**Thermal carafe for the table: product brief**

**Who and why**
- Households, offices and breakfast rooms that want coffee, tea or cold drinks kept at temperature on the table, and poured with one hand.

**Goals**
- Holds six cups of 150 ml: at least 0.9 litre below the closure.
- Water filled at 95 °C is still at 65 °C after 6 hours in a 20 °C room.
- The thumb of the carrying hand opens it with 10 N or less. It shuts by itself on release.
- The closure comes off by hand for filling, and cannot be closed fully with its pouring side facing the wrong way.
- Clear opening of at least 40 mm, for ice cubes and a brush.

**Size and mass**
- At most 240 mm high, 145 mm wide, and 190 mm long with handle and spout.
- Empty mass at most 0.9 kg.
- Finger room at the handle: 35 mm at its widest.

**Loads and environment**
- Full or empty, it stays standing on a 20 degree slope.
- The handle carries the full jug with a factor of 3.
- No leak when it lies on its side, nor under 0.3 bar of steam over a fresh hot filling.
- Ice, spoons and daily knocks must not break it.
- Contents from 0 to 100 °C; washed by hand.
- Everything that touches the drink meets EU food-contact rules (1935/2004).

**Volume and cost**
- 200,000 a year.
- Factory cost at most 9 euros, for a shelf price of 35.

**The maker**
- A mid-sized housewares firm with halls for plastics, metal forming, machining, joining, heat treatment, finishing and assembly. Outside suppliers cover glass, ceramics, castings, rubber, springs, fasteners and coatings.

---

**What six hours at temperature allows**

A litre that falls from 95 to 65 °C in 6 hours gives off 1.03 kg × 4,190 J/kgK × 30 K / 21,600 s = 6 W. The mean difference to the room is 60 K, so the jug may lose 0.10 W/K in all. A double wall with 5 mm of air between fails: 0.026 W/mK × 0.05 m² / 0.005 m = 0.26 W/K, before radiation. The gap must be a vacuum.

A glass vacuum insert insulates well and is cheap, but ice and spoons can break it. Both walls are therefore stainless steel 304. Foil in the vacuum would cut radiation, but it is one more piece to wrap by hand 200,000 times a year. For the cost aim it is left out, unless the six-hour test shows that bare steel will not do.

**A bell, not a slim cylinder**

The closure takes about 60 mm of height above the drink, and the double bottom 28 mm below it. At the 240 mm limit a slim cylinder has 152 mm left, so 0.9 litre needs 87 mm inside and about 97 mm outside. With a 13 mm base corner it stands on a radius of 35.5 mm, its drink centred 104 mm up, and tips at about 19 degrees. That misses 20.

The body is therefore a bell, 130 mm across at the foot, standing on a radius of 52 mm. It narrows to a 58 mm steel mouth, because the mouth is the only steel bridge between the walls. A mouth as wide as the liner, 118 mm, would double that ring of metal. Liner and shell touch only in the top 5 mm.

**Closing the vacuum**

The shell is 0.6 mm thick. As a cylinder of 65 mm radius and 102 mm length it buckles at about 0.92 × E × (t/R)^2.5 / (L/R) = 0.9 MPa, nine times the air's pressure. The liner is in tension, so 0.5 mm is enough: 0.1 MPa × 59.5 / 0.5 = 12 MPa. The narrowest gap below the neck is 3.1 mm, beside the flared joint of the liner bottom.

Shell and liner are deep drawn in five stages with two anneals, neck at the closed end, which is then cut out. Their walls must open toward the foot. That also lets the liner go in from below. A 0.7 mm dished bottom closes the gap, and the shell's foot is rolled down onto it. The air leaves through a 1.5 mm hole in a dimple, where glass solder melts in the vacuum furnace. A getter binds later gas. A separate base cup shields the seal.

**Spout and handle in one moulding**

Collar, beak and handle are one PP moulding, which saves joints and serves the cost aim. A solid handle 11 mm thick would cool some thirty times as long as a 2 mm wall, since cooling time goes with thickness squared. The handle is therefore a 2 mm channel, closed by a snapped cover.

Glue would hold the collar for good, and the neck gasket could never be cleaned. A screw thread drawn tight on the gasket would leave the handle's final angle to chance. A bayonet ends at a stop: four steel tabs round the neck lie over four lugs, with 1.9 mm of overlap. The lugs sit on a lock ring of their own, welded into the collar, so that the collar's core can pull straight out. Below, an M3 screw ties the handle's foot to a bracket, which is welded on without piercing the vacuum wall.

**A valve that steam pushes shut**

Pouring past a loosened stopper needs a second hand, so the stopper holds a valve. A disc seated from above would be lifted by steam: 0.03 N/mm² × 616 mm² = 18.5 N. A spring to match, plus stroke and seal drag, would need over 10 N on the thumb at every pour. The disc therefore seats from below, where steam helps, and an 11.5 N spring is enough.

At full stroke spring and O-ring resist with 17 N, too much for a plain button. A lever pivots on the spout side, presses the stem 27 mm away and takes the thumb at about 62 mm, which leaves 7.3 N. Its 7 degrees sink the valve by 27 × sin 7° = 3.3 mm. That opens about 280 mm² round the disc, more than the 18 × 8.5 mm pour port behind it.

**One way to close the stopper**

A single-start thread of 5 mm pitch frees the stopper in 1.25 turns. A lug meets a stop in the collar when the port faces the spout and the lever lies over the handle. Six fins guide the stopper and pass 1 mm above that stop. The collar's thread covers 330 degrees; at less than a turn, two straight cores can form it.

**Processes and bought parts**

At this volume all plastics are injection moulded: PP, but acetal for the spring retainer. The lids and the lock ring are welded ultrasonically on round shear joints. The three shaped seals are compression moulded silicone, with flash kept off the sealing bands. The bracket comes off a progressive die. Screws, washers, weld nut, O-ring, getter and solder are bought to standard sizes.

**Order of assembly**

1. Weld anchor ring and bracket to the brushed shell.
2. Shut the getter under the liner bottom, join that to the liner, insert both from below and weld the mouth.
3. Fit the vacuum bottom, roll the foot, weld, evacuate and seal.
4. Glue on the base cup.
5. Weld the lock ring into the collar and snap on the handle's cover. Fit the neck gasket, turn on the collar and drive the foot's screw.
6. Build the stopper round its valve, snap on dome and lever, stretch on the gasket, and screw the stopper in.

**Check against the brief**

- Capacity: met, 1.03 litres.
- 65 °C after 6 hours: to be tested. The estimate is 62 to 69 °C, so it may fall short; leaving out the foil is the price. If the test ends under 65 °C, the liner must be wrapped in foil after all, at a cost still to be worked out, and the test repeated.
- Thumb force: met at 7.3 N without steam. Missed just after a boiling filling: 0.3 bar adds about 23 N on the disc, and the thumb needs about 16 N. There is no relief valve, so steam and hot drink can spurt out as the disc gives way, and scald someone. Before release the stopper must get a small vent that the lever opens ahead of the disc, with 10 N or less and away from the hand. The model still lacks this vent. Quick, hard presses over a boiling filling must show that the pressure is gone before the disc opens.
- Shuts on release: to be tested; 11.5 N of spring against about 2 N of seal drag.
- Closure: direction met; the stop sets it. Coming off by hand is to be tested, hot and wet; closing takes about 1 N m.
- Opening: met, 48.8 mm inside the thread.
- Size: met, 212 mm high, 130 mm wide, 167 mm long.
- Mass: met, 0.79 kg.
- Finger room: met; a 39 mm ball passes.
- Slope: met by estimate, with the centre of mass 85 mm up and 5 mm toward the handle: atan(47/85) = 29 degrees.
- Handle: to be tested; the estimated factor is 4.
- Leaks: missed lying down, for up to about 4 ml of drink left round the stopper is outside the seals and runs out. The pour port's sill is about 4 mm above the collar's ledge and cannot come down to it, as the gasket lies between. The space outside the gasket must be filled up to the sill, with the stop and its lug raised to suit, so that this drink drains back while the lever is still pressed. The seals are to be tested, lying down and under steam. The slides' parting line crosses the stopper gasket's seat, so its flash must be kept down.
- Knocks: to be tested.
- 0 to 100 °C, hand washing and food contact: to be tested on the chosen grades.
- Cost: not costed; pieces, welding and assembly must be added up against the 9 euros before release. The single collar moulding, PP and the missing foil serve it.

Other weak spots: the dome's 0.5 mm snap bead must be pulled hot on first samples, and the lever may creep under a long pour (its sag in warm PP has yet to be worked out).

design.py (build123d, millimetres) builds the pieces and their assembly, and ends with product, the parts list, where each made piece names the folder of its shop programs. Its other words: bodies: what moves as one, the first standing still; joins: how the copies of a body hold; joints: a tree, each at 0 in the pose drawn; holds_by: the pair that keeps a setting, or hand, or load; stops: copies that meet at the end of a range; followers: pushed along until they touch; springs: their two ends; order: each copy with the way it comes from, and how far; show: about six seconds of the product at work; set: formed after fitting; comes_out: pulls right out; carries: the load of its use; yearly: how many are made in a year; spec: the ratings, loads, sizes and flows of such a product; turn: leaves its place by turning; lead: screwed in along its way. Part 1 of 2:

FILE: design.py
"""Vacuum carafe, 1 litre, with a screw stopper and a thumb-lever valve."""
from math import asin, cos, degrees, radians, sin, sqrt, tan

from build123d import *


# ---- Steel body. Heights are from the table; a drawn piece is rows of (radius, height, corner radius) on its outer side.
SHEET, OUTER_SHEET, PAN_SHEET, RING_SHEET = 0.5, 0.6, 0.7, 0.8  # inner pieces, outer pieces, vacuum bottom, anchor ring
BODY_R, BASE_CORNER, SEAM_Z, SEAM_GAP = 65, 13, 24, 0.4
BELL_R, BELL_Z = 400, 30  # the flank's long arc, and the height at which it starts
MOUTH_R, MOUTH_Z, LAND_Z = 29, 164.5, 159  # liner and shell touch only above LAND_Z
NECK_R = MOUTH_R + SHEET + OUTER_SHEET
TABS, TAB_R, TAB_Z, TAB_ARC, FLANGE_R = 4, 34.5, 158.2, 30, 32.3  # the anchor ring's bayonet
LINER_R, LINER_Z, FLOOR_Z, LAP, FLARE = 59.5, 49, 28, 4, 0.5
BOND, RIM_Z = 0.1, 12  # the base cup's bond line, and the shell's lower rim
STEP_R = BODY_R - OUTER_SHEET - BOND
PAN_R, PAN_Z, DIMPLE_Z = STEP_R - OUTER_SHEET - PAN_SHEET, 11, 14  # underside of the vacuum bottom
VENT_D, SOLDER_H = 1.5, 1  # evacuation hole and its seal
GETTER_D, GETTER_H, CLIP_VENT_D = 6, 1.5, 2

SHELL = [(NECK_R, MOUTH_Z), (NECK_R, LAND_Z, 3), (32.3, 149.3, 3), (38.7, 148, 4), (54, 126.5, 100), (BODY_R, 67, BELL_R)]
BASE_STEP = [(BODY_R, SEAM_Z + 0.15, 1), (STEP_R, SEAM_Z - SEAM_GAP, 0.7), (STEP_R, RIM_Z + 1.7, 3), (STEP_R - 0.5, RIM_Z)]
BASE_CUP = [(BODY_R, SEAM_Z - SEAM_GAP), (BODY_R, 0, BASE_CORNER), (47, 0, 4), (43, 1.5, 4), (0, 1.5)]
LINER = [(MOUTH_R + SHEET, MOUTH_Z), (MOUTH_R + SHEET, 145, 4), (37, 143, 5), (49.5, 124.5, 90), (LINER_R, 76, 240), (LINER_R, LINER_Z)]
SOCKET = [(LINER_R + SHEET + FLARE, LINER_Z + LAP + 2), (LINER_R + SHEET, LINER_Z + LAP, 3), (LINER_R + SHEET, LINER_Z - 0.4, 1.6), (LINER_R, LINER_Z - 1.4, 1.5)]
LINER_BOTTOM = [*SOCKET, (LINER_R, 39, 10), (22, FLOOR_Z, 75), (0, FLOOR_Z)]
VACUUM_BOTTOM = [(PAN_R, RIM_Z + 2), (PAN_R, 25, 2.5), (28, PAN_Z, 105), (6.5, PAN_Z, 2.5), (3, DIMPLE_Z, 2), (0, DIMPLE_Z)]  # its underside
ANCHOR_RING = [(NECK_R + RING_SHEET, MOUTH_Z), (NECK_R + RING_SHEET, TAB_Z + RING_SHEET, 2 * RING_SHEET), (TAB_R + 1, TAB_Z + RING_SHEET)]
GETTER_CLIP = [(0, GETTER_H + SHEET), (3.4, GETTER_H + SHEET, 2), (5.4, SHEET, 1.5), (10, SHEET)]

# ---- All mouldings
WALL, RIB_T, DRAFT, PLAY, BARB = 2, 1.4, 1, 0.2, 0.5
MELT, LEAD = 0.14, 0.4  # shear welds are drawn as welded: what melts off a side, and the chamfer that starts them
SEAL_T, SQUEEZE, STRETCH = 1.5, 0.2, 0.025  # seals of 40 Shore A silicone are drawn free: too thick and too small by these shares

# ---- Handle foot and bracket. FOOT lies on the shell's skin: x across, y up, z outward.
FOOT_Z, FOOT_W, FOOT_H, FOOT_D, FOOT_CORNER, FOOT_EDGE = 60, 22.5, 17.5, 11, 3, 1.5
BRACKET_SHEET, BRACKET_W, BRACKET_L, BRACKET_CROWN, BRACKET_RISE = 0.8, 9, 17.6, 11, 5
WELD_X, BRACKET_SPLAY = 7.5, 7  # its feet are bent to touch the shell's curve here
WELD_NUT_H, NUT_HOLE_D, PILOT_H = 3, 4.5, 0.55  # for a weld nut DIN 929 M3
SCREW_D, SCREW_L, SCREW_HOLE_D, RECESS_D, BOSS_D = 3, 6, 4, 7.4, 10.6  # for a pan head screw ISO 7045 M3 x 6
FOOT_WASHER_T = 0.5  # ISO 7089 M3
FOOT_LEAN = degrees(asin((FOOT_Z - BELL_Z) / BELL_R))
FOOT_X = BODY_R - BELL_R * (1 - cos(radians(FOOT_LEAN)))
FOOT = Plane((FOOT_X, 0, FOOT_Z), x_dir=(0, 1, 0), z_dir=(cos(radians(FOOT_LEAN)), 0, sin(radians(FOOT_LEAN))))
FOOT_CORE = Plane(FOOT.offset(BRACKET_RISE).origin, x_dir=(0, 1, 0), z_dir=(1, 0, 0))  # level, as the slides move
SCREW_SEAT = FOOT.offset(BRACKET_RISE + WALL)

# ---- Collar, beak and handle
COLLAR_R, COLLAR_Z, SKIRT_R, SKIRT_Z = 35.2, 190, 42, 146
COLLAR_OUTSIDE = [(COLLAR_R, COLLAR_Z), (38.3, 153, 10), (SKIRT_R, 147.3, 0.5), (SKIRT_R - 1, SKIRT_Z)]
BOWL_R, LEDGE_Z, LEDGE_T = 33.6, 169, 2.5
BORE_R, SLEEVE_R, SLEEVE_Z = 26, 27.5, 157
LOCK_R, LOCK_H, LUG_R = 36, 3, FLANGE_R + 0.3  # the lock ring and its lugs, which lie under the anchor ring's tabs
LUG_RAMP, LUG_PIP, TWIST = 10, 0.35, 45  # each lug's lead-in in degrees, the pip at its top, and the bayonet's turn
STOP_Z, STOP_L = 4, 9  # the stop that ends the stopper's turn: height over the ledge, length
SPOUT_X, SPOUT_Z, SPOUT_R, SPOUT_W, LIP_T = -34, 199.5, 31.5, 28, 1.2  # the beak is part of a flattened ball
SPOUT_TOP = [(-26, COLLAR_Z), (-63, 182.5)]
GUSSET_X, GUSSET_Z, GUSSET_R, GUSSET_W, GUSSET_H = 49, 158.6, 12.6, 18.5, 9
TONGUE_T, TONGUE_H, COVER_LAND = 1.2, 2, 0.6
HANDLE_W = 21.5
HANDLE = [  # along the cover's seam: x, z, depth of the flat side, crown of the cover, crown of the grip
    (30, 182.5, 8.2, 3.7, 3.2),
    (50, 182.2, 8.2, 3.7, 3.2),
    (69, 177.8, 8.4, 3.4, 3.1),
    (85, 166, 8.4, 3, 3),
    (96, 148.5, 8.4, 2.6, 2.6),
    (99.7, 128.5, 8, 2.2, 1.9),
    (97.5, 109, 7.4, 2, 1.5),
    (91, 91.5, 6.6, 2, 1.3),
    (82.5, 76.5, 6.2, 2, 1.2),
    (71.5, 63.5, 6.2, 2, 1.2),
]
HOOK_W, HOOK_T, CATCH_H = 10, 1, 2.5  # the cover's hooks, and the bars across the channel that they catch behind
SNAPS = [(*HANDLE[4][:2], 6, 1), (*HANDLE[7][:2], 4, -1)]  # x, z, depth of the catch, side of the barb
ROOT_X, ROOT_Z = 52, 179.5  # the lower edge of the bar that the cover's top end slides under

# ---- Stopper. Heights are from the collar's ledge.
PITCH, THREAD_H, THREAD_TIP, THREAD_ANGLE = 5, 1.7, 1, 30  # thread 52 x 5, to no standard
PLUG_R, PLUG_Z, THREAD_Z, THREAD_TURNS = 24, -17, -12.2, 2
GROOVE_W, GROOVE_DEPTH, GROOVE_LAND = 1.1, 1.5, 0.7  # the groove that grips the gasket, and the edge of the rib under it
NUT_START, NUT_ARC, NUT_LIFT = 120, 330, 1.8  # the collar's ridge: its start and length in degrees, its height over the stopper's
NUT_Z = LEDGE_Z + THREAD_Z + NUT_LIFT + PITCH * NUT_START / 360
CUP_R, SHELF_Z, DECK_R, DECK_Z, DECK_T = 28, 2, 32.4, 24.7, 1.5
LID_R, LID_Z, CURB_R, CURB_Z = 27.5, DECK_Z - WALL, 9, 26  # the lid that seals the cup, and the curb round the spring well
FIN_R, FIN_Y, FIN_Z = BOWL_R - 0.5, 10.5, STOP_Z + 1  # fins that guide the stopper in the collar's bowl, and pass over its stop
SEAT_R, SEAT_Z, ROOF_Z = 14, 1, 13.5  # valve seat and chamber
PORTS = [(18, 8.5, -1), (4, 4, 1)]  # pour port and air port: width, height, side
GUIDE_R, GUIDE_Z, WELL_R, WELL_Z, DRAIN_D = 3.2, 3, 6.3, 21, 3  # stem guide, and the spring well with its drain
GLAND_R, GLAND_Z, WASHER_Z, WASHER_T = 4.25, 8.4, 10.4, 1.6  # for an O-ring 6 x 1.5 and a washer ISO 7089 M6
DOME_R, DOME_Z, DOME_TOP, CROWN_R, CROWN_ARC = 34.8, 22, 43, 58, 24.5
SLOT_X, SLOT_Z = 19.5, 25
KEY_ANGLES = [side * angle for angle in (25, 65, 105, 140) for side in (1, -1)]  # so that the dome fits one way only
KEY_R, FORK_L = 30, 14

# ---- Lever. Its rows are (x, z, corner radius) from the pivot.
PIVOT_X, PIVOT_Z, PIVOT_D, HUB_W, CAM_X, CAM_T = -25, 27, 4, 11, 27, 2
FORK_PITCH = HUB_W + 2 * PLAY + RIB_T
LEVER_L, LEVER_W, PAD_R, LEVER_EDGE = 70, 16, 7.5, 1.2
LEVER_WALL = 3
LEVER_SWING, LEVER_PLAY = 7, 1.5  # degrees down; and free play upward, so that it never holds the valve open
LEVER_TOP = [(-2.3, 1.3, 1.6), (18, 11.8, 10), (34, 11.8, 20), (44.4, 8.9, 0.3), (45.2, 14.4, 1.5), (56, 9.4, 4), (72, 10.4)]
LEVER_UNDER = [(72, 6.1), (55.5, 5, 3), (44.5, 3.8, 5), (35, 4.8, 5), (CAM_X, 3.45, 5), (15, 4.6, 5), (1.5, -2.1, 2), (-2.3, -2.1, 1.9)]
LEVER_ROOM = [(2.2, -3), (2.3, 1.4), (18.4, 9.7), (34, 9.7), (46.2, 6.5), (47, 11.2), (55.5, 6.2), (72, 7.2), (72, -3)]

# ---- Valve
DISC_R, DISC_Z = SEAT_R + 1.5, -0.7
CELL_R, CELL_Z, CELL_RIBS = 13.2, -11, 6  # the ribbed air cell under the disc
STEM_R, STEM_Z, STEM_CORE_R, STEM_WEB_Z = 3.1, 25, 1.4, 15.5  # hollow from both ends
STEM_SCREW_D, STEM_SCREW_L, STEM_PILOT_D = 2.9, 9.5, 2.2  # for a tapping screw 2.9 x 9.5
RETAINER_R, RETAINER_H, SPIGOT_R = 7, 5.5, 4.3
SPRING_D, WIRE_D, SPRING_FREE, SPRING_COILS = 11, 0.9, 24.5, 5.5  # 1 N/mm, 11.5 N when shut
SPRING_Z = WASHER_Z + WASHER_T


# ---------------------------------------------------------------- Shared features

def lean(height, angle=DRAFT):
    return height * tan(radians(angle))


def line_of(rows, close=False):
    """A line through rows of (x, y, corner radius)."""
    radii = [row[2] if len(row) > 2 else 0 for row in rows]
    with BuildLine() as line:
        FilletPolyline([row[:2] for row in rows], radius=radii if close else radii[1:-1], close=close)
    return line.wire()


def face_of(rows):
    return Face(line_of(rows, close=True))


def sheet_section(rows, thickness):
    """The section of a sheet piece: the metal lies to the right of its rows."""
    return Face(line_of(rows).offset_2d(thickness, side=Side.RIGHT))


def turned(rows):
    with BuildPart() as part:
        with BuildSketch(Plane.XZ):
            add(face_of(rows))
        revolve()
    return part.part


def drawn(rows, thickness=SHEET, hole_d=0):
    with BuildPart() as part:
        with BuildSketch(Plane.XZ):
            add(sheet_section(rows, thickness))
        revolve()
        if hole_d:
            Hole(hole_d / 2)
    return part.part


def disc(outer_d, height, inner_d=0):
    with BuildPart() as part:
        with BuildSketch():
            Circle(outer_d / 2)
            if inner_d:
                Circle(inner_d / 2, mode=Mode.SUBTRACT)
        extrude(amount=height)
    return part.part


def sector(rows, start, arc):
    with BuildPart() as part:
        with BuildSketch(Plane.XZ):
            add(face_of(rows))
        revolve(revolution_arc=arc)
    return part.part.moved(Rot(Z=start))


def ridge(tip_r, root_r, z, start, arc):
    """A right-hand thread ridge, from that height and angle on."""
    base = THREAD_TIP / 2 + lean(abs(tip_r - root_r), THREAD_ANGLE)
    with BuildPart() as part:
        with BuildSketch(Plane.XZ):
            Polygon((root_r, -base), (tip_r, -THREAD_TIP / 2), (tip_r, THREAD_TIP / 2), (root_r, base), align=None)
        sweep(path=Edge.make_helix(PITCH, PITCH * arc / 360, tip_r), is_frenet=True)
    return part.part.moved(Location((0, 0, z), start))


# ---------------------------------------------------------------- Steel body

def make_outer_shell():
    """Its foot is rolled down onto the vacuum bottom before that is welded. The step seats the base cup, and the turned-in rim leads it on."""
    return drawn(SHELL + BASE_STEP, OUTER_SHEET)


def make_base_cup():
    return drawn(BASE_CUP, OUTER_SHEET)


def make_liner():
    return drawn(LINER)


def make_liner_bottom():
    """Its rim is a flared socket, with a step on which the liner stands."""
    with BuildPart() as part:
        add(drawn(LINER_BOTTOM))
        split(bisect_by=Plane.XY.offset(SOCKET[0][1]), keep=Keep.BOTTOM)
    return part.part


def make_vacuum_bottom():
    """A dish that goes loosely into the shell, corner first, on the mandrel that backs the rolling."""
    return drawn(VACUUM_BOTTOM, PAN_SHEET, VENT_D)


def make_getter_clip():
    return drawn(GETTER_CLIP, hole_d=CLIP_VENT_D)


def make_getter():
    return disc(GETTER_D, GETTER_H)


def make_vacuum_seal():
    """The glass solder as it sets, in the bottom of the dimple and in the hole."""
    with BuildPart() as part:
        add(turned([(0, PAN_Z), VACUUM_BOTTOM[-3][:2], *VACUUM_BOTTOM[-2:]]))
        split(bisect_by=Plane.XY.offset(DIMPLE_Z - SOLDER_H))
        with BuildSketch(Plane.XY.offset(DIMPLE_Z)):
            Circle(VENT_D / 2)
        extrude(amount=PAN_SHEET)
    return part.part


def make_anchor_ring():
    """A sleeve with four bayonet tabs. Its top lies flush with the mouth."""
    with BuildPart() as part:
        add(drawn(ANCHOR_RING, RING_SHEET))
        with BuildSketch(Plane.XY.offset(TAB_Z)) as plan:
            with PolarLocations(0, TABS, TAB_ARC / 2):
                Polygon((0, 0), *[(2 * TAB_R, lean(2 * TAB_R, side * TAB_ARC / 2)) for side in (-1, 1)], align=None)
            Circle(TAB_R, mode=Mode.INTERSECT)
            Circle(FLANGE_R)
            fillet(plan.edges().filter_by(GeomType.LINE).vertices(), 0.5)
        extrude(amount=MOUTH_Z - TAB_Z, mode=Mode.INTERSECT)
    return part.part


def bracket_rows():
    """The bracket's outer side: foot, leg, crown, leg, foot."""
    leg, tip = BRACKET_CROWN / 2, BRACKET_L / 2
    foot = BRACKET_SHEET - WELD_X ** 2 / (2 * FOOT_X)
    side = [(leg, BRACKET_RISE, 2 * BRACKET_SHEET), (leg, foot + lean(WELD_X - leg, BRACKET_SPLAY), BRACKET_SHEET), (tip, foot - lean(tip - WELD_X, BRACKET_SPLAY))]
    return [(-x, *rest) for x, *rest in side[::-1]] + side


def make_handle_bracket():
    with BuildPart() as part:
        with BuildSketch(Plane.XZ):
            add(sheet_section(bracket_rows(), BRACKET_SHEET))
        extrude(amount=BRACKET_W / 2, both=True)
        Hole(NUT_HOLE_D / 2)
    return part.part


def make_weld_nut():
    """DIN 929 M3, with its projections melted; the face that is welded is z = 0."""
    with BuildPart() as part:
        with BuildSketch():
            RegularPolygon(7.5 / 2, 6, major_radius=False, rotation=30)
        extrude(amount=-WELD_NUT_H)
        with BuildSketch():
            Circle((NUT_HOLE_D - 0.1) / 2)
        extrude(amount=PILOT_H)
        Hole(SCREW_D / 2)
    return part.part


# ---------------------------------------------------------------- Collar and handle

def crowned(half, y, rise):
    """A crown across the line from -half to half."""
    return Bezier((-half, y), (-half, y + rise * 4 / 3), (half, y + rise * 4 / 3), (half, y))


def along_handle(section):
    """Lofts section(side, cover crown, grip crown) along the handle, three to a row; its y points outward from the seam."""
    seam = Edge.make_spline([(x, 0, z) for x, z, *_ in HANDLE])
    sizes = [[a + (b - a) * k / 3 for a, b in zip(row[2:], after[2:])] for row, after in zip(HANDLE, HANDLE[1:]) for k in range(3)] + [HANDLE[-1][2:]]
    spots = [k / (len(sizes) - 1) for k in range(len(sizes))]
    return Solid.make_loft([Plane(seam @ t, x_dir=(0, 1, 0), z_dir=seam % t) * section(*size) for t, size in zip(spots, sizes)])


def grip_section(side, _, belly):
    half = HANDLE_W / 2
    with BuildLine() as line:
        Polyline((1 - half, -side), (-half, 0.6 - side), (-half, 0), (half, 0), (half, 0.6 - side), (half - 1, -side))
        crowned(half - 1, -side, -belly)
    return line.wire()


def channel_section(side, _, belly, wall=WALL):
    half, floor = HANDLE_W / 2 - wall, wall - side
    narrow = half + lean(floor, 3 * DRAFT)
    with BuildLine() as line:
        Polyline((-narrow, floor), (-half, 1), (half, 1), (narrow, floor))
        crowned(narrow, floor, -belly)
    return line.wire()


def cover_section(_, crown, __):
    half = HANDLE_W / 2
    with BuildLine() as line:
        Polyline((half, COVER_LAND), (half, 0), (half - WALL - PLAY, 0), (0, -0.15), (WALL + PLAY - half, 0), (-half, 0), (-half, COVER_LAND))
        crowned(half, COVER_LAND, crown - COVER_LAND)
    return line.wire()


def tongue_section(*_):
    outer = HANDLE_W / 2 - WALL - PLAY - 0.05
    return line_of([(outer, 0.3), (outer - 0.1, -TONGUE_H), (outer - TONGUE_T + 0.1, -TONGUE_H), (outer - TONGUE_T, 0.3)], close=True)


def across(rows, width, taper=0):
    """Rows of (x, z), extruded across the handle."""
    with BuildPart() as part:
        with BuildSketch(Plane.XZ):
            add(face_of(rows))
        extrude(amount=width / 2, taper=taper)
        mirror(about=Plane.XZ)
    return part.part


def catches():
    """Three bars across the channel."""
    bars = [[(ROOT_X, ROOT_Z), (ROOT_X + CATCH_H, ROOT_Z + 0.1), (ROOT_X + CATCH_H - 0.1, ROOT_Z + WALL), (ROOT_X + 0.1, ROOT_Z + WALL)]]
    for x, z, depth, side in SNAPS:
        bars.append([(x - depth + along, z + side * up) for along, up in ((0, 0), (1.4, 0.05), (WALL, BARB), (WALL, CATCH_H - 0.1), (0.1, CATCH_H))])
    return [across(rows, HANDLE_W - WALL) for rows in bars]


def hooks():
    """A tab for the top bar, and a barb for each of the others."""
    top, low, post = ROOT_Z - 0.05, ROOT_Z - RIB_T, ROOT_X + CATCH_H + 1
    shapes = [[(ROOT_X - 1, top - BARB), (ROOT_X, top), (post, top), (post, top + 3.3), (post + RIB_T, top + 3.3), (post + RIB_T, low, 0.8), (ROOT_X - 1, low)]]
    for x, z, depth, side in SNAPS:
        catch, tip = depth + 0.05, depth + 1.4
        arm = [(-1.2, -0.05), (catch, -0.05), (catch, BARB), (catch + 0.2, BARB), (tip, -0.2), (tip, -HOOK_T), (-1.2, -HOOK_T - 0.1)]
        shapes.append([(x - along, z + side * up) for along, up in arm])
    return [across(rows, HOOK_W, 0.6 * DRAFT) for rows in shapes]


def hook_rooms():
    """Where the cover's tongues are left out, for the hooks and their bars."""
    root = [(COLLAR_R - 10, ROOT_Z - 6), (ROOT_X + 12, ROOT_Z - 6), (ROOT_X + 14, COLLAR_Z), (COLLAR_R - 10, COLLAR_Z)]
    snaps = [[(x - 12, z - 5), (x + 8, z - 5), (x + 8, z + 6), (x - 12, z + 6)] for x, z, *_ in SNAPS]
    return [across(rows, 2 * HANDLE_W) for rows in (root, *snaps)]


def gusset(wall=0):
    """The blend under the handle's root; with wall, the room in it."""
    half, back = GUSSET_W / 2 - wall, GUSSET_R + GUSSET_H + 2 * wall
    with BuildPart() as part:
        with BuildSketch(Plane.YZ):
            with BuildLine():
                crowned(half, back, GUSSET_R + 1.1 * wall - back)
                Line((-half, back), (half, back))
            make_face()
        revolve(axis=-Axis.Y, revolution_arc=85)
    return part.part.moved(Location((GUSSET_X, 0, GUSSET_Z)))


def foot_block():
    half, slope = FOOT_H / 2, FOOT_LEAN + DRAFT
    with BuildPart() as part:
        with BuildSketch(Plane.YZ):
            add(face_of([(-half, -3), (-half, FOOT_D, FOOT_CORNER), (half - lean(FOOT_D, slope), FOOT_D), (half + lean(3, slope), -3)]))
        extrude(amount=FOOT_W / 2, taper=DRAFT)
        fillet(part.faces().sort_by(Axis.X)[-1].edges(), FOOT_EDGE)
        mirror(about=Plane.YZ)
    return FOOT * part.part


def handle():
    """A channel that the cover closes, with a hollow foot that sits over the bracket."""
    depth = FOOT_D - BRACKET_RISE
    with BuildPart() as part:
        add(along_handle(grip_section))
        add(gusset())
        add(along_handle(channel_section), mode=Mode.SUBTRACT)
        add(gusset(WALL), mode=Mode.SUBTRACT)
        add(catches())
        add(foot_block())
        with BuildSketch(FOOT_CORE.offset(depth - WALL)):  # hollow
            RectangleRounded(BRACKET_L + 4 * PLAY, FOOT_H - 2 * WALL - 0.5, 1.5)
        extrude(amount=-FOOT_H, taper=-DRAFT / 2, mode=Mode.SUBTRACT)
        with BuildSketch(FOOT_CORE.offset(-1)):  # boss
            Circle(BOSS_D / 2)
        extrude(amount=depth, taper=-DRAFT)
        with BuildSketch(FOOT_CORE.offset(-3)):  # a rib above and below the bracket takes the lift
            Rectangle(2 * RIB_T, FOOT_H - WALL)
        extrude(amount=depth + 2, taper=-DRAFT)
        with BuildSketch(FOOT.offset(BRACKET_RISE)):  # seat, open at one side so that it swings over the bracket as the bayonet turns home
            with Locations((FOOT_W / 4, 0)):
                Rectangle(FOOT_W, BRACKET_W + 3 * PLAY)
        extrude(amount=-BRACKET_RISE - WALL, taper=-FOOT_LEAN - DRAFT, mode=Mode.SUBTRACT)
        with BuildSketch(SCREW_SEAT):  # recess and hole for the screw
            Circle(RECESS_D / 2)
        extrude(amount=depth - WALL + 0.5, taper=-FOOT_LEAN - DRAFT, mode=Mode.SUBTRACT)
        with Locations(FOOT_CORE):
            Cylinder(SCREW_HOLE_D / 2, 2 * BRACKET_RISE, mode=Mode.SUBTRACT)
        flank = [(r + PLAY, *rest) for r, *rest in (SHELL[-2][:2], SHELL[-1], (BODY_R, SEAM_Z))]
        add(turned([(0, SEAM_Z), (0, flank[0][1]), *flank]), mode=Mode.SUBTRACT)
    return part.part

def spout_ball(wall=0):
    """The beak's body; with wall, the room in it, set forward to leave a thin lip."""
    with BuildPart() as part:
        with BuildSketch():
            Ellipse(SPOUT_R - wall, SPOUT_W / 2 - wall)
            split(bisect_by=Plane.YZ)
        revolve(axis=Axis.Y)
    return part.part.moved(Location((SPOUT_X - wall * (1 - LIP_T / WALL), 0, SPOUT_Z)))

def over_collar():
    """All that lies above the collar's rim and the falling edge of the beak."""
    root, (x, z), top = SPOUT_TOP[0], SPOUT_TOP[1], COLLAR_Z + 50
    with BuildPart() as part:
        with BuildSketch(Plane.XZ):
            with BuildLine():
                TangentArc(*SPOUT_TOP, tangent=(-1, 0))
                Polyline((x, z), (x - 10, z), (x - 10, top), (COLLAR_R + 1, top), (COLLAR_R + 1, COLLAR_Z), root)
            make_face()
        extrude(amount=SKIRT_R, both=True)
    return part.part


def collar_cone(inset=0):
    return turned([(0, SKIRT_Z), (0, COLLAR_Z), *[(r - inset, *rest) for r, *rest in COLLAR_OUTSIDE]])


def tab_stops(play=0):
    """Ribs under the collar's ledge: they end the bayonet's turn, and key the lock ring."""
    with BuildPart() as part:
        with BuildSketch(Plane.XY.offset(TAB_Z - 1.2 - play)):
            with PolarLocations(LOCK_R - WALL + 0.7, TABS), Locations((0, -RIB_T / 2 - PLAY)):
                Rectangle(3.4 + 12 * play, RIB_T + 2 * play)
        extrude(amount=LEDGE_Z - TAB_Z, taper=-0.6 * DRAFT)
    return part.part


def bowl_stop():
    """A buttressed wall on the ledge, which the stopper's lug meets when the port faces the beak."""
    face, inner = RIB_T / 2, CUP_R + 0.6
    with BuildPart() as part:
        with BuildSketch(Plane.XY.offset(LEDGE_Z + STOP_Z)):
            Polygon((face + 0.05, inner), (STOP_L, inner), (STOP_L, inner + RIB_T), (face + WALL, inner + RIB_T), (face + WALL, BOWL_R + 0.5), (face + 0.05, BOWL_R + 0.5), align=None)
        extrude(amount=-STOP_Z - 0.5, taper=-0.6 * DRAFT)
    return part.part


def make_collar():
    under, waist = LEDGE_Z - LEDGE_T, NUT_Z + PITCH * NUT_ARC / 720
    bowl = [(0, COLLAR_Z), (BOWL_R + lean(COLLAR_Z - LEDGE_Z, 0.7), COLLAR_Z), (BOWL_R, LEDGE_Z, 0.8), (BORE_R + 0.1, LEDGE_Z, 0.5), (BORE_R, waist)]
    sleeve = [(BORE_R + 0.1, SLEEVE_Z), (SLEEVE_R - 0.5, SLEEVE_Z), (SLEEVE_R - 0.1, SLEEVE_Z + 1), (SLEEVE_R, under, 0.5), (TAB_R + 0.3, under, 1)]
    seat = [(TAB_R + 0.5, TAB_Z), (LOCK_R, TAB_Z), (LOCK_R + 0.05, TAB_Z - LOCK_H), (LOCK_R + 0.3, TAB_Z - LOCK_H - 0.3), (LOCK_R + 0.4, SKIRT_Z + 4.2)]
    skirt = [(SKIRT_R - 3.2, SKIRT_Z + 2.7), (SKIRT_R - 1.5, SKIRT_Z), (0, SKIRT_Z)]
    with BuildPart() as part:
        add(handle())
        add(collar_cone())
        add(spout_ball() - over_collar())
        add(spout_ball(WALL), mode=Mode.SUBTRACT)
        add(turned(bowl + sleeve + seat + skirt), mode=Mode.SUBTRACT)
        # Less than one turn of thread, so that two straight cores can form it
        add(ridge(BORE_R + 0.1 - THREAD_H, BORE_R + 0.3, NUT_Z, NUT_START, NUT_ARC))
        add(bowl_stop())
        add(tab_stops())
    return part.part


def make_lock_ring(melt=0):
    """Four bayonet lugs. A ramp on each draws the collar down onto its gasket, and the tab drops in behind the ramp's top.
    A piece of its own, so that the collar's core need not collapse"""
    bore, low, ramp = TAB_R + 0.25, TAB_Z - LOCK_H, TAB_ARC + 0.5
    under = [(bore + 0.2, low), (LUG_R - 0.05, low)]
    with BuildPart() as lug:
        add(sector([(LUG_R, TAB_Z + LUG_PIP), (bore + 0.15, TAB_Z + LUG_PIP), *under], ramp, LUG_RAMP))
        with Locations(Rot(Z=ramp + 1.5) * Pos(TAB_R, 0, TAB_Z + LUG_PIP) * Rot(X=-2 * LUG_RAMP)):
            Box(20, 20, 5, align=(Align.CENTER, Align.CENTER, Align.MIN), mode=Mode.SUBTRACT)
        add(sector([(LUG_R, TAB_Z), (bore + 0.15, TAB_Z), *under], -6, ramp + 6))
    with BuildPart() as part:
        add(turned([(bore + 0.05, TAB_Z), (LOCK_R + melt - LEAD, TAB_Z), (LOCK_R + melt, TAB_Z - LEAD), (LOCK_R + melt + 0.05, low), (bore, low)]))
        with PolarLocations(0, TABS):
            add(lug.part)
        add(tab_stops(PLAY / 2), mode=Mode.SUBTRACT)
    return part.part


def cover_ends():
    """What the cover ends against: the collar, and the foot, where it keeps a blunt tip with a drain."""
    with BuildPart() as part:
        add(collar_cone(-PLAY / 2))
        with Locations(FOOT):
            Box(2 * FOOT_W, FOOT_H - 1, 2 * FOOT_D + PLAY)
            Box(2 * WALL, FOOT_H - 0.5, 2 * FOOT_D + 6 * PLAY)
            with Locations((0, -FOOT_H / 4)):
                Box(2 * FOOT_W, FOOT_H + 1, 3 * FOOT_D)
    return part.part


def make_handle_cover():
    with BuildPart() as part:
        add(along_handle(tongue_section))
        add(hook_rooms(), mode=Mode.SUBTRACT)
        mirror(about=Plane.XZ)
        add(along_handle(cover_section))
        add(hooks())
        add(cover_ends(), mode=Mode.SUBTRACT)
    return part.part


def make_neck_gasket():
    """A channel over the steel rim, whose top is z = 0. Two beads on the long inner leg seal round the collar's sleeve; the crest keeps the bayonet tight."""
    room, ring = LEDGE_Z - LEDGE_T - MOUTH_Z, NECK_R + RING_SHEET
    middle, outer, grip = (MOUTH_R + ring) / 2, ring + SEAL_T, ring * (1 - STRETCH)
    end, back, inner, tip = SLEEVE_Z + 0.5 - MOUTH_Z, 1.2, SLEEVE_R + 0.4, MOUTH_R - (MOUTH_R - SLEEVE_R + 0.05) / (1 - SQUEEZE)
    groove = [(MOUTH_R, end), (MOUTH_R, 0), (ring + PLAY, 0), (ring + PLAY, -2), (grip, -2.8), (grip, -3.7)]
    crest = [(middle + 0.6, back), (middle + 0.2, room / (1 - SQUEEZE)), (middle - 0.2, room / (1 - SQUEEZE)), (middle - 0.6, back)]
    beads = [row for z in (-2, end + 1.1) for row in ((inner, z + 0.9), (tip, z + 0.15), (tip, z - 0.15), (inner, z - 0.6))]
    return turned([*groove, (outer, -3.7, 0.5), (outer, back, 0.8), *crest, (inner, back, 0.8), *beads, (inner, end)])


def pan_screw(d, length, head_d):
    head_h = 2.4
    with BuildPart() as part:
        add(turned([(0, -length), (d / 2, -length, 0.4), (d / 2, 0), (head_d / 2, 0), (head_d / 2, head_h, 1.4), (0, head_h)]))
        with BuildSketch(Plane.XY.offset(head_h)):
            Rectangle(3, 0.7)
            Rectangle(0.7, 3)
        extrude(amount=-1.4, mode=Mode.SUBTRACT)
    return part.part


def make_handle_screw():
    return pan_screw(SCREW_D, SCREW_L, 5.6)  # ISO 7045 M3


def make_handle_washer():
    return disc(7, FOOT_WASHER_T, 3.2)  # ISO 7089 M3


# ---------------------------------------------------------------- Stopper

def port(width, height, side):
    """A drafted duct from the valve chamber out along x."""
    with BuildPart() as part:
        with BuildSketch(Plane.YZ.offset(side * (WELL_R + WALL + 1))):
            with Locations((0, SHELF_Z + WALL + 0.3 + height / 2)):
                RectangleRounded(width, height, 1)
        extrude(amount=side * (CUP_R - WELL_R), taper=-DRAFT)
    return part.part


def drain():
    """From the floor of the spring well out on the handle's side, which is uppermost in pouring."""
    with BuildPart() as part:
        with BuildSketch(Plane.YZ.offset(WELL_R - 1)):
            with Locations((0, SPRING_Z + DRAIN_D / 2 - 0.3)):
                Circle(DRAIN_D / 2)
        extrude(amount=CUP_R, taper=-0.6 * DRAFT)
    return part.part


def at_keys():
    return Locations(*[Rot(Z=angle) * Pos(DECK_R) for angle in KEY_ANGLES])


def cup_fittings():
    """What stands in the stopper's cup: the chamber and spring well, and a tunnel over each port."""
    floor, top = SHELF_Z + WALL, ROOF_Z + WALL
    with BuildPart() as part:
        add(turned([(0, floor), (SEAT_R + WALL + 0.2, floor), (SEAT_R + WALL, top, 2), (CURB_R + 0.15, top, 0.8), (CURB_R, DECK_Z), (CURB_R - LEAD, CURB_Z), (0, CURB_Z)]))
        for (width, _, side), roof in zip(PORTS, (top - 0.3, top + 0.7)):
            with BuildSketch(Plane.XY.offset(floor - 1)):
                with Locations((side * CUP_R * 0.65, 0)):
                    Rectangle(CUP_R * 0.8, width + 2 * WALL + 0.4)
            extrude(amount=roof - floor + 1, taper=DRAFT)
        Cylinder(CUP_R - WALL / 2, 4 * DECK_Z, mode=Mode.INTERSECT)
    return part.part


def fins():
    """Six guide fins, of which two flank the pour port, and the lug that ends the turn."""
    top, inner, outer = COLLAR_Z - LEDGE_Z, FIN_Y - RIB_T / 2, FIN_Y + RIB_T / 2
    root, tip = CUP_R - 3, sqrt(FIN_R ** 2 - outer ** 2)
    with BuildPart() as part:
        with BuildSketch(Plane.XY.offset(FIN_Z)):
            Polygon((root, inner - 2.3), (root + 2.3, inner), (tip, inner + 0.1), (tip, outer - 0.1), (root, outer), align=None)
            mirror(about=Plane.XZ)
            mirror(about=Plane.YZ)
            Rectangle(RIB_T, 2 * BOWL_R)
        extrude(amount=top - FIN_Z)
        with BuildSketch(Plane.YZ):
            with Locations((CUP_R + 2, SHELF_Z + 0.1)):
                Rectangle(BOWL_R - CUP_R + 3, FIN_Z - SHELF_Z, align=(Align.CENTER, Align.MIN))
        extrude(amount=-STOP_L, taper=DRAFT)
        extrude(part.faces().filter_by(Axis.X).filter_by_position(Axis.X, 0, 0), amount=RIB_T / 2, dir=(1, 0, 0))
        add(turned([(CUP_R - 1, SHELF_Z), (FIN_R, SHELF_Z), (FIN_R, top - 3), (CUP_R + 1, top), (CUP_R - 1, top)]), mode=Mode.INTERSECT)
    return part.part


def make_stopper_body():
    floor, under, band = SHELF_Z + WALL, DECK_Z - DECK_T, LID_R + WALL
    rib_r, rib_z = PLUG_R + GROOVE_DEPTH, SHELF_Z - 0.05 - GROOVE_W
    cup = [(0, floor), (CUP_R - WALL - 0.1, floor), (CUP_R - WALL + 0.2, LID_Z), (LID_R, LID_Z), (LID_R, DECK_Z - LEAD), (LID_R + LEAD, DECK_Z)]
    deck = [(DECK_R - 0.5, DECK_Z), (DECK_R, DECK_Z - 0.6), (DECK_R, under + BARB), (DECK_R - BARB, under), (band, under - 0.1, 0.3), (band, LID_Z - 1), (CUP_R, LID_Z - 2.5)]
    groove = [(PLUG_R, rib_z), (rib_r, rib_z - lean(GROOVE_DEPTH), 0.2), (rib_r, rib_z - GROOVE_LAND), (PLUG_R, rib_z - GROOVE_LAND - GROOVE_DEPTH)]
    plug = [(CUP_R, SHELF_Z), (PLUG_R, SHELF_Z - 0.05), *groove, (PLUG_R, PLUG_Z, 0.8), (0, PLUG_Z)]
    seat = [(0, PLUG_Z), (PLUG_R - WALL + 0.2, PLUG_Z), (PLUG_R - WALL, SHELF_Z, 0.8), (SEAT_R + 4.2, SHELF_Z), (SEAT_R + 3.6, SEAT_Z, 0.5), (SEAT_R, SEAT_Z, 0.5)]
    chamber = [(SEAT_R - 0.2, ROOF_Z, 0.5), (WELL_R + WALL, ROOF_Z, 0.8), (WELL_R + WALL - 0.1, WASHER_Z - 1), (GUIDE_R + WALL, GLAND_Z - WALL), (GUIDE_R + WALL - 0.1, GUIDE_Z), (0, GUIDE_Z)]
    well = [(0, CURB_Z), (RETAINER_R + 0.4, CURB_Z), (RETAINER_R + 0.3, WELL_Z), (WELL_R + 0.15, WELL_Z), (WELL_R, WASHER_Z)]
    gland = [(GLAND_R, WASHER_Z, 0.3), (GLAND_R, GLAND_Z), (GUIDE_R + 0.05, GLAND_Z), (GUIDE_R, GUIDE_Z), (0, GUIDE_Z)]
    with BuildPart() as part:
        add(turned(cup + deck + plug))
        add(ridge(PLUG_R + THREAD_H, PLUG_R - 0.2, THREAD_Z, 0, 360 * THREAD_TURNS))
        add(cup_fittings())
        add(fins())
        add(turned(seat + chamber), mode=Mode.SUBTRACT)
        with BuildSketch(Plane.XY.offset(ROOF_Z + 0.5)):  # the drain's way across the chamber
            with Locations((SEAT_R - 3, 0)):
                Rectangle(SEAT_R - WELL_R + 1, DRAIN_D + 2 * RIB_T + 0.4)
        extrude(amount=WASHER_Z - ROOF_Z - 0.8, taper=DRAFT)
        add(turned(well + gland), mode=Mode.SUBTRACT)
        add([drain(), *[port(*size) for size in PORTS]], mode=Mode.SUBTRACT)
        with BuildSketch(Plane.XY.offset(DECK_Z)):  # notches for the dome's keys
            with at_keys():
                Rectangle(2 * (DECK_R - KEY_R + PLAY), RIB_T + 2 * PLAY)
        extrude(amount=-WALL, mode=Mode.SUBTRACT)
    return part.part


def make_stopper_lid(melt=0):
    """It seals the cup as a cell of still air, and keeps wash water out. Its underside is z = 0."""
    with BuildPart() as part:
        add(disc(2 * (LID_R + melt), WALL, 2 * (CURB_R + 0.02 - melt)))
        chamfer(part.faces().sort_by(Axis.Z)[0].edges(), LEAD)
    return part.part


def make_stopper_gasket():
    """A ring with a broad-footed bead that meets the collar's ledge, and lets the lugs meet at about 1 N m.
    Stretched into the stopper's groove, which keeps it from rolling over, it ends flush with the shelf; its back is z = 0."""
    bore, outer, flat, tip = PLUG_R * (1 - STRETCH), CUP_R - 0.5, -1.2, -SHELF_Z / (1 - SQUEEZE)
    middle = outer - SEAL_T / 2
    bead = [(outer, flat), (middle + 0.13, tip), (middle - 0.13, tip), (outer - SEAL_T, flat)]
    return turned([(bore, 0), (outer, 0, 0.3), *bead, (bore, flat)])


def dome_solid(wall=0):
    with BuildPart() as part:
        with BuildSketch(Plane.XZ):
            with BuildLine():
                crown = JernArc((0, DOME_TOP - wall), (1, 0), CROWN_R - wall, -CROWN_ARC)
                TangentArc(crown @ 1, (DOME_R - wall, DOME_Z), tangent=crown % 1)
                Polyline((DOME_R - wall, DOME_Z), (0, DOME_Z), crown @ 0)
            make_face()
        revolve()
    return part.part


def make_dome():
    under, lip, ramp = DECK_Z - DECK_T - 0.05, DECK_R - BARB, DECK_R + 0.5
    with BuildPart() as ribs:
        with BuildSketch(Plane.XY.offset(DECK_Z)):  # two forks for the lever, and ribs that stand over the cup's wall
            with Locations((PIVOT_X - WALL, 0)), GridLocations(0, FORK_PITCH, 1, 2):
                Rectangle(FORK_L, RIB_T - 0.1)
            with at_keys():
                Rectangle(2 * (DECK_R - CUP_R + WALL), RIB_T - 0.1)
        extrude(amount=DOME_TOP - DECK_Z, taper=-DRAFT / 2)
        with BuildSketch(Plane.XY.offset(under)):  # keys
            with at_keys():
                Rectangle(2 * (DECK_R - KEY_R), RIB_T)
        extrude(amount=DOME_TOP - under, taper=-DRAFT / 2)
        with BuildSketch(Plane.XZ):  # the forks' notches hold the trunnions down
            with Locations((PIVOT_X, PIVOT_Z - PIVOT_D / 2 - PLAY / 2)):
                SlotCenterToCenter(PIVOT_D, PIVOT_D + PLAY, rotation=90)
        extrude(amount=LEVER_W, both=True, mode=Mode.SUBTRACT)
        add(dome_solid(WALL / 2), mode=Mode.INTERSECT)
    with BuildPart() as part:
        add(dome_solid())
        fillet(part.edges().sort_by(Axis.Z)[0], 0.5)
        add(dome_solid(WALL), mode=Mode.SUBTRACT)
        add(ribs.part)
        add(turned([(lip, under), (ramp, under + ramp - lip), (ramp, DOME_Z), (DECK_R + PLAY, DOME_Z), (lip, under - 0.3)]))  # snap bead, with a 45 degree catch so that it strips off the core
        with BuildSketch(Plane.XY.offset(SLOT_Z)):  # the slot's two ends stop the lever
            with Locations((SLOT_X + DOME_R / 2, 0)):
                RectangleRounded(DOME_R, LEVER_W + 0.5, 1)
        extrude(amount=DOME_TOP - SLOT_Z, taper=-DRAFT, mode=Mode.SUBTRACT)
    return part.part


def lever_plan(wall=0):
    """The lever seen from above, as a drafted block; with wall, the room in it."""
    hub, pad = HUB_W / 2 - wall, LEVER_W / 2 + 0.2 - wall
    side = [(-PIVOT_D, hub), (7, hub, 10), (20, pad, 10), (LEVER_L - wall, pad, PAD_R - wall)]
    with BuildPart() as part:
        with BuildSketch(Plane.XY.offset(-PIVOT_D)):
            add(face_of([(x, -y, *rest) for x, y, *rest in side] + side[::-1]))
        extrude(amount=5 * PIVOT_D, taper=DRAFT)
    return part.part


def make_thumb_lever():
    """A channel, open underneath, with a cross rib as its cam. Its origin is on the pivot."""
    with BuildPart() as room:
        with BuildSketch(Plane.XZ):
            add(face_of(LEVER_ROOM))
            with Locations((CAM_X, 0)):
                Trapezoid(CAM_T, 6 * PIVOT_D, 90 + DRAFT, mode=Mode.SUBTRACT)
        extrude(amount=LEVER_W, both=True)
        add(lever_plan(LEVER_WALL), mode=Mode.INTERSECT)
    with BuildPart() as part:
        with BuildSketch(Plane.XZ):
            add(face_of(LEVER_TOP + LEVER_UNDER))
        extrude(amount=LEVER_W, both=True)
        add(lever_plan(), mode=Mode.INTERSECT)
        sides = [face for face in part.faces() if abs(face.normal_at().Z - sin(radians(DRAFT))) < 1e-3]
        edges = [edge for face in sides for edge in face.edges()]
        fillet([edge for edge in edges if edges.count(edge) == 1], LEVER_EDGE)
        add(room.part, mode=Mode.SUBTRACT)
        Cylinder((PIVOT_D - PLAY) / 2, LEVER_W, rotation=(90, 0, 0))  # trunnions
    return part.part


def make_valve():
    """A disc on a stem. The ribbed cell under it keeps it flat in the steam, and the heat in the jug."""
    under, hub = DISC_Z - WALL, CELL_Z + WALL
    core = [(0, STEM_WEB_Z - WALL), (STEM_CORE_R - 0.2, STEM_WEB_Z - WALL), (STEM_CORE_R, under), (STEM_CORE_R + 0.6, under - 1), (STEM_CORE_R + 0.7, hub)]
    cell = [(STEM_R + 0.3, hub), (STEM_R + 0.4, under), (CELL_R - WALL - 0.1, under), (CELL_R - WALL, hub), (CELL_R - WALL, CELL_Z + LEAD), (CELL_R - WALL + LEAD, CELL_Z), (CELL_R - 0.15, CELL_Z), (CELL_R, under)]
    stem = [(STEM_R, DISC_Z, 1), (STEM_R - lean(STEM_Z - DISC_Z, 0.51), STEM_Z, 0.4), (STEM_PILOT_D / 2 + 0.1, STEM_Z), (STEM_PILOT_D / 2, STEM_WEB_Z), (0, STEM_WEB_Z)]
    with BuildPart() as part:
        add(turned([*core, *cell, (DISC_R, under, 0.3), (DISC_R, DISC_Z, 0.3), *stem]))
        with BuildSketch(Plane.XY.offset(under)):
            with PolarLocations((STEM_R + CELL_R - WALL / 2) / 2, CELL_RIBS):
                Rectangle(CELL_R - WALL / 2 - STEM_R + 0.4, RIB_T)
        extrude(amount=hub - under, taper=DRAFT)
    return part.part


def make_valve_cap(melt=0):
    """It seals the valve's cell, and seats on its ribs. Its underside is z = 0."""
    with BuildPart() as part:
        add(disc(2 * (CELL_R - WALL + melt), WALL))
        chamfer(part.edges().sort_by(Axis.Z)[-1], LEAD)
    return part.part


def make_valve_seal():
    """A channel stretched round the disc's rim, whose top is z = 0. Its lip leans outward: the spring can bend it, and steam presses it on."""
    bore, outer, under = DISC_R * (1 - STRETCH), DISC_R + SEAL_T, -WALL - SEAL_T
    upper, lower, top, tip = DISC_R - 2 * SEAL_T, DISC_R - WALL, 1, (SEAT_Z - DISC_Z) / (1 - SQUEEZE)
    lip = [(DISC_R - 1.4, top), (DISC_R - 0.1, tip), (DISC_R + 0.3, tip), (DISC_R, top)]
    return turned([(upper, 0), (upper, top, 0.5), *lip, (outer, top, 0.8), (outer, under, 0.8), (lower, under, 0.5), (lower, -WALL), (bore, -WALL), (bore, 0)])


def make_spring_retainer():
    """A cup for the lever to bear on, screwed onto the stem's end, with a spigot for the spring; the spring's seat is z = 0."""
    hole = (STEM_SCREW_D + PLAY) / 2
    cup = [(hole, WALL), (RETAINER_R - WALL, WALL, 0.5), (RETAINER_R - WALL + 0.1, RETAINER_H), (RETAINER_R - 0.1, RETAINER_H, 0.3), (RETAINER_R, 0)]
    spigot = [(SPIGOT_R, 0), (SPIGOT_R - 0.2, -WALL), (STEM_R + 0.1, -WALL), (STEM_R - 0.15, 0), (hole, 0)]
    return turned(cup + spigot)


def make_stem_screw():
    return pan_screw(STEM_SCREW_D, STEM_SCREW_L, 5.5)


def make_valve_spring():
    return disc(SPRING_D, STEM_Z - SPRING_Z, SPRING_D - 2 * WIRE_D)


def make_gland_washer():
    return disc(12, WASHER_T, 6.4)  # ISO 7089 M6


def make_stem_seal():
    with BuildPart() as part:
        Torus(3.75, 0.75)  # O-ring 6 x 1.5
    return part.part

if __name__ == "__main__":
    assembly = Compound(children=[
        Location() * make_outer_shell(),  # Outer shell-1
        Location() * make_liner(),  # Liner-1
        Location() * make_liner_bottom(),  # Liner bottom-1
        Location() * make_vacuum_bottom(),  # Vacuum bottom-1
        Location() * make_vacuum_seal(),  # Vacuum seal-1
        Location((0, 0, FLOOR_Z), (180, 0, 0)) * make_getter(),  # Getter-1
        Location((0, 0, FLOOR_Z), (180, 0, 0)) * make_getter_clip(),  # Getter clip-1
        Location() * make_base_cup(),  # Base cup-1
        Location() * make_anchor_ring(),  # Anchor ring-1
        Location(FOOT) * make_handle_bracket(),  # Handle bracket-1
        Location(FOOT.offset(BRACKET_RISE - BRACKET_SHEET)) * make_weld_nut(),  # Weld nut-1
        Location((0, 0, MOUTH_Z)) * make_neck_gasket(),  # Neck gasket-1
        Location() * make_collar(),  # Collar-1
        Location() * make_lock_ring(),  # Lock ring-1
        Location() * make_handle_cover(),  # Handle cover-1
        Location(SCREW_SEAT) * make_handle_washer(),  # Handle washer-1
        Location(SCREW_SEAT.offset(FOOT_WASHER_T)) * make_handle_screw(),  # Handle screw-1
        Location((0, 0, LEDGE_Z)) * make_stopper_body(),  # Stopper body-1
        Location((0, 0, LEDGE_Z + LID_Z)) * make_stopper_lid(),  # Stopper lid-1
        Location((0, 0, LEDGE_Z + SHELF_Z)) * make_stopper_gasket(),  # Stopper gasket-1
        Location((0, 0, LEDGE_Z)) * make_dome(),  # Dome-1
        Location((PIVOT_X, 0, LEDGE_Z + PIVOT_Z)) * make_thumb_lever(),  # Thumb lever-1
        Location((0, 0, LEDGE_Z)) * make_valve(),  # Valve-1
        Location((0, 0, LEDGE_Z + CELL_Z)) * make_valve_cap(),  # Valve cap-1
        Location((0, 0, LEDGE_Z + DISC_Z)) * make_valve_seal(),  # Valve seal-1
        Location((0, 0, LEDGE_Z + (GLAND_Z + WASHER_Z) / 2)) * make_stem_seal(),  # Stem seal-1
        Location((0, 0, LEDGE_Z + WASHER_Z)) * make_gland_washer(),  # Gland washer-1
        Location((0, 0, LEDGE_Z + SPRING_Z)) * make_valve_spring(),  # Valve spring-1
        Location((0, 0, LEDGE_Z + STEM_Z)) * make_spring_retainer(),  # Spring retainer-1
        Location((0, 0, LEDGE_Z + STEM_Z + WALL)) * make_stem_screw(),  # Stem screw-1
    ])

STEEL = {"material": "stainless steel 304", "finish": "stainless steel"}
BRUSHED = {**STEEL, "finish": "brushed stainless steel"}
BLACK = {"material": "PP", "finish": "#17191d plastic"}
SILICONE = {"material": "silicone", "finish": "white rubber"}
UP, DOWN = [0, 0, 1], [0, 0, -1]
OUTWARD = list(FOOT.z_dir)
STROKE = STEM_Z - WELL_Z  # until the retainer meets the well; the lever uses 3.3 of it

product = {
    "name": "Vacuum carafe, 1 litre",
    "yearly": 200000,
    "pieces": {
        "Outer shell": {"folder": "outer_shell", **BRUSHED, "set": True},
        "Liner": {"folder": "liner", **STEEL},
        "Liner bottom": {"folder": "liner_bottom", **STEEL},
        "Vacuum bottom": {"folder": "vacuum_bottom", **STEEL},
        "Getter clip": {"folder": "getter_clip", **STEEL},
        "Base cup": {"folder": "base_cup", **BRUSHED},
        "Anchor ring": {"folder": "anchor_ring", **STEEL},
        "Handle bracket": {"folder": "handle_bracket", **STEEL},
        "Collar": {"folder": "collar", **BLACK},
        "Lock ring": {"folder": "lock_ring", **BLACK},
        "Handle cover": {"folder": "handle_cover", **BLACK},
        "Stopper body": {"folder": "stopper_body", **BLACK},
        "Stopper lid": {"folder": "stopper_lid", **BLACK},
        "Dome": {"folder": "dome", **BLACK},
        "Thumb lever": {"folder": "thumb_lever", "material": "PP", "finish": "#c8101e plastic"},
        "Valve": {"folder": "valve", **BLACK},
        "Valve cap": {"folder": "valve_cap", **BLACK},
        "Spring retainer": {"folder": "spring_retainer", "material": "acetal (POM)", "finish": "white plastic"},
        "Neck gasket": {"folder": "neck_gasket", **SILICONE},
        "Stopper gasket": {"folder": "stopper_gasket", **SILICONE},
        "Valve seal": {"folder": "valve_seal", **SILICONE},
        "Valve spring": {"folder": "valve_spring", **STEEL},
        "Vacuum seal": {"bought": "lead-free glass solder pellet 5 x 2", "material": "glass solder", "finish": "dark grey glass", "grams": 0.2},
        "Getter": {"bought": "sintered getter 6 x 1.5", "material": "zirconium-titanium alloy", "finish": "dark grey steel", "grams": 0.2},
        "Weld nut": {"bought": "hexagon weld nut DIN 929 M3", **STEEL, "grams": 1,
                     "threads": [{"male": False, "d": SCREW_D, "pitch": 0.5, "from": [0, 0, PILOT_H], "to": [0, 0, -WELD_NUT_H]}]},
        "Handle screw": {"bought": "ISO7045 M3x6", **STEEL},
        "Handle washer": {"bought": "ISO7089 M3", **STEEL},
        "Stem screw": {"bought": "TAPPING 2.9x9.5", **STEEL},
        "Gland washer": {"bought": "ISO7089 M6", **STEEL},
        "Stem seal": {"bought": "ORING 6x1.5", **SILICONE},  # 50 Shore A, with food grease: it drags 2 N
    },
    "bodies": {
        "jug": ["Outer shell-1"],
        "stopper": ["Stopper body-1", "Stopper lid-1", "Stopper gasket-1", "Dome-1", "Stem seal-1", "Gland washer-1", "Valve spring-1"],
        "lever": ["Thumb lever-1"],
        "valve": ["Valve-1", "Valve cap-1", "Valve seal-1", "Spring retainer-1", "Stem screw-1"],
    },
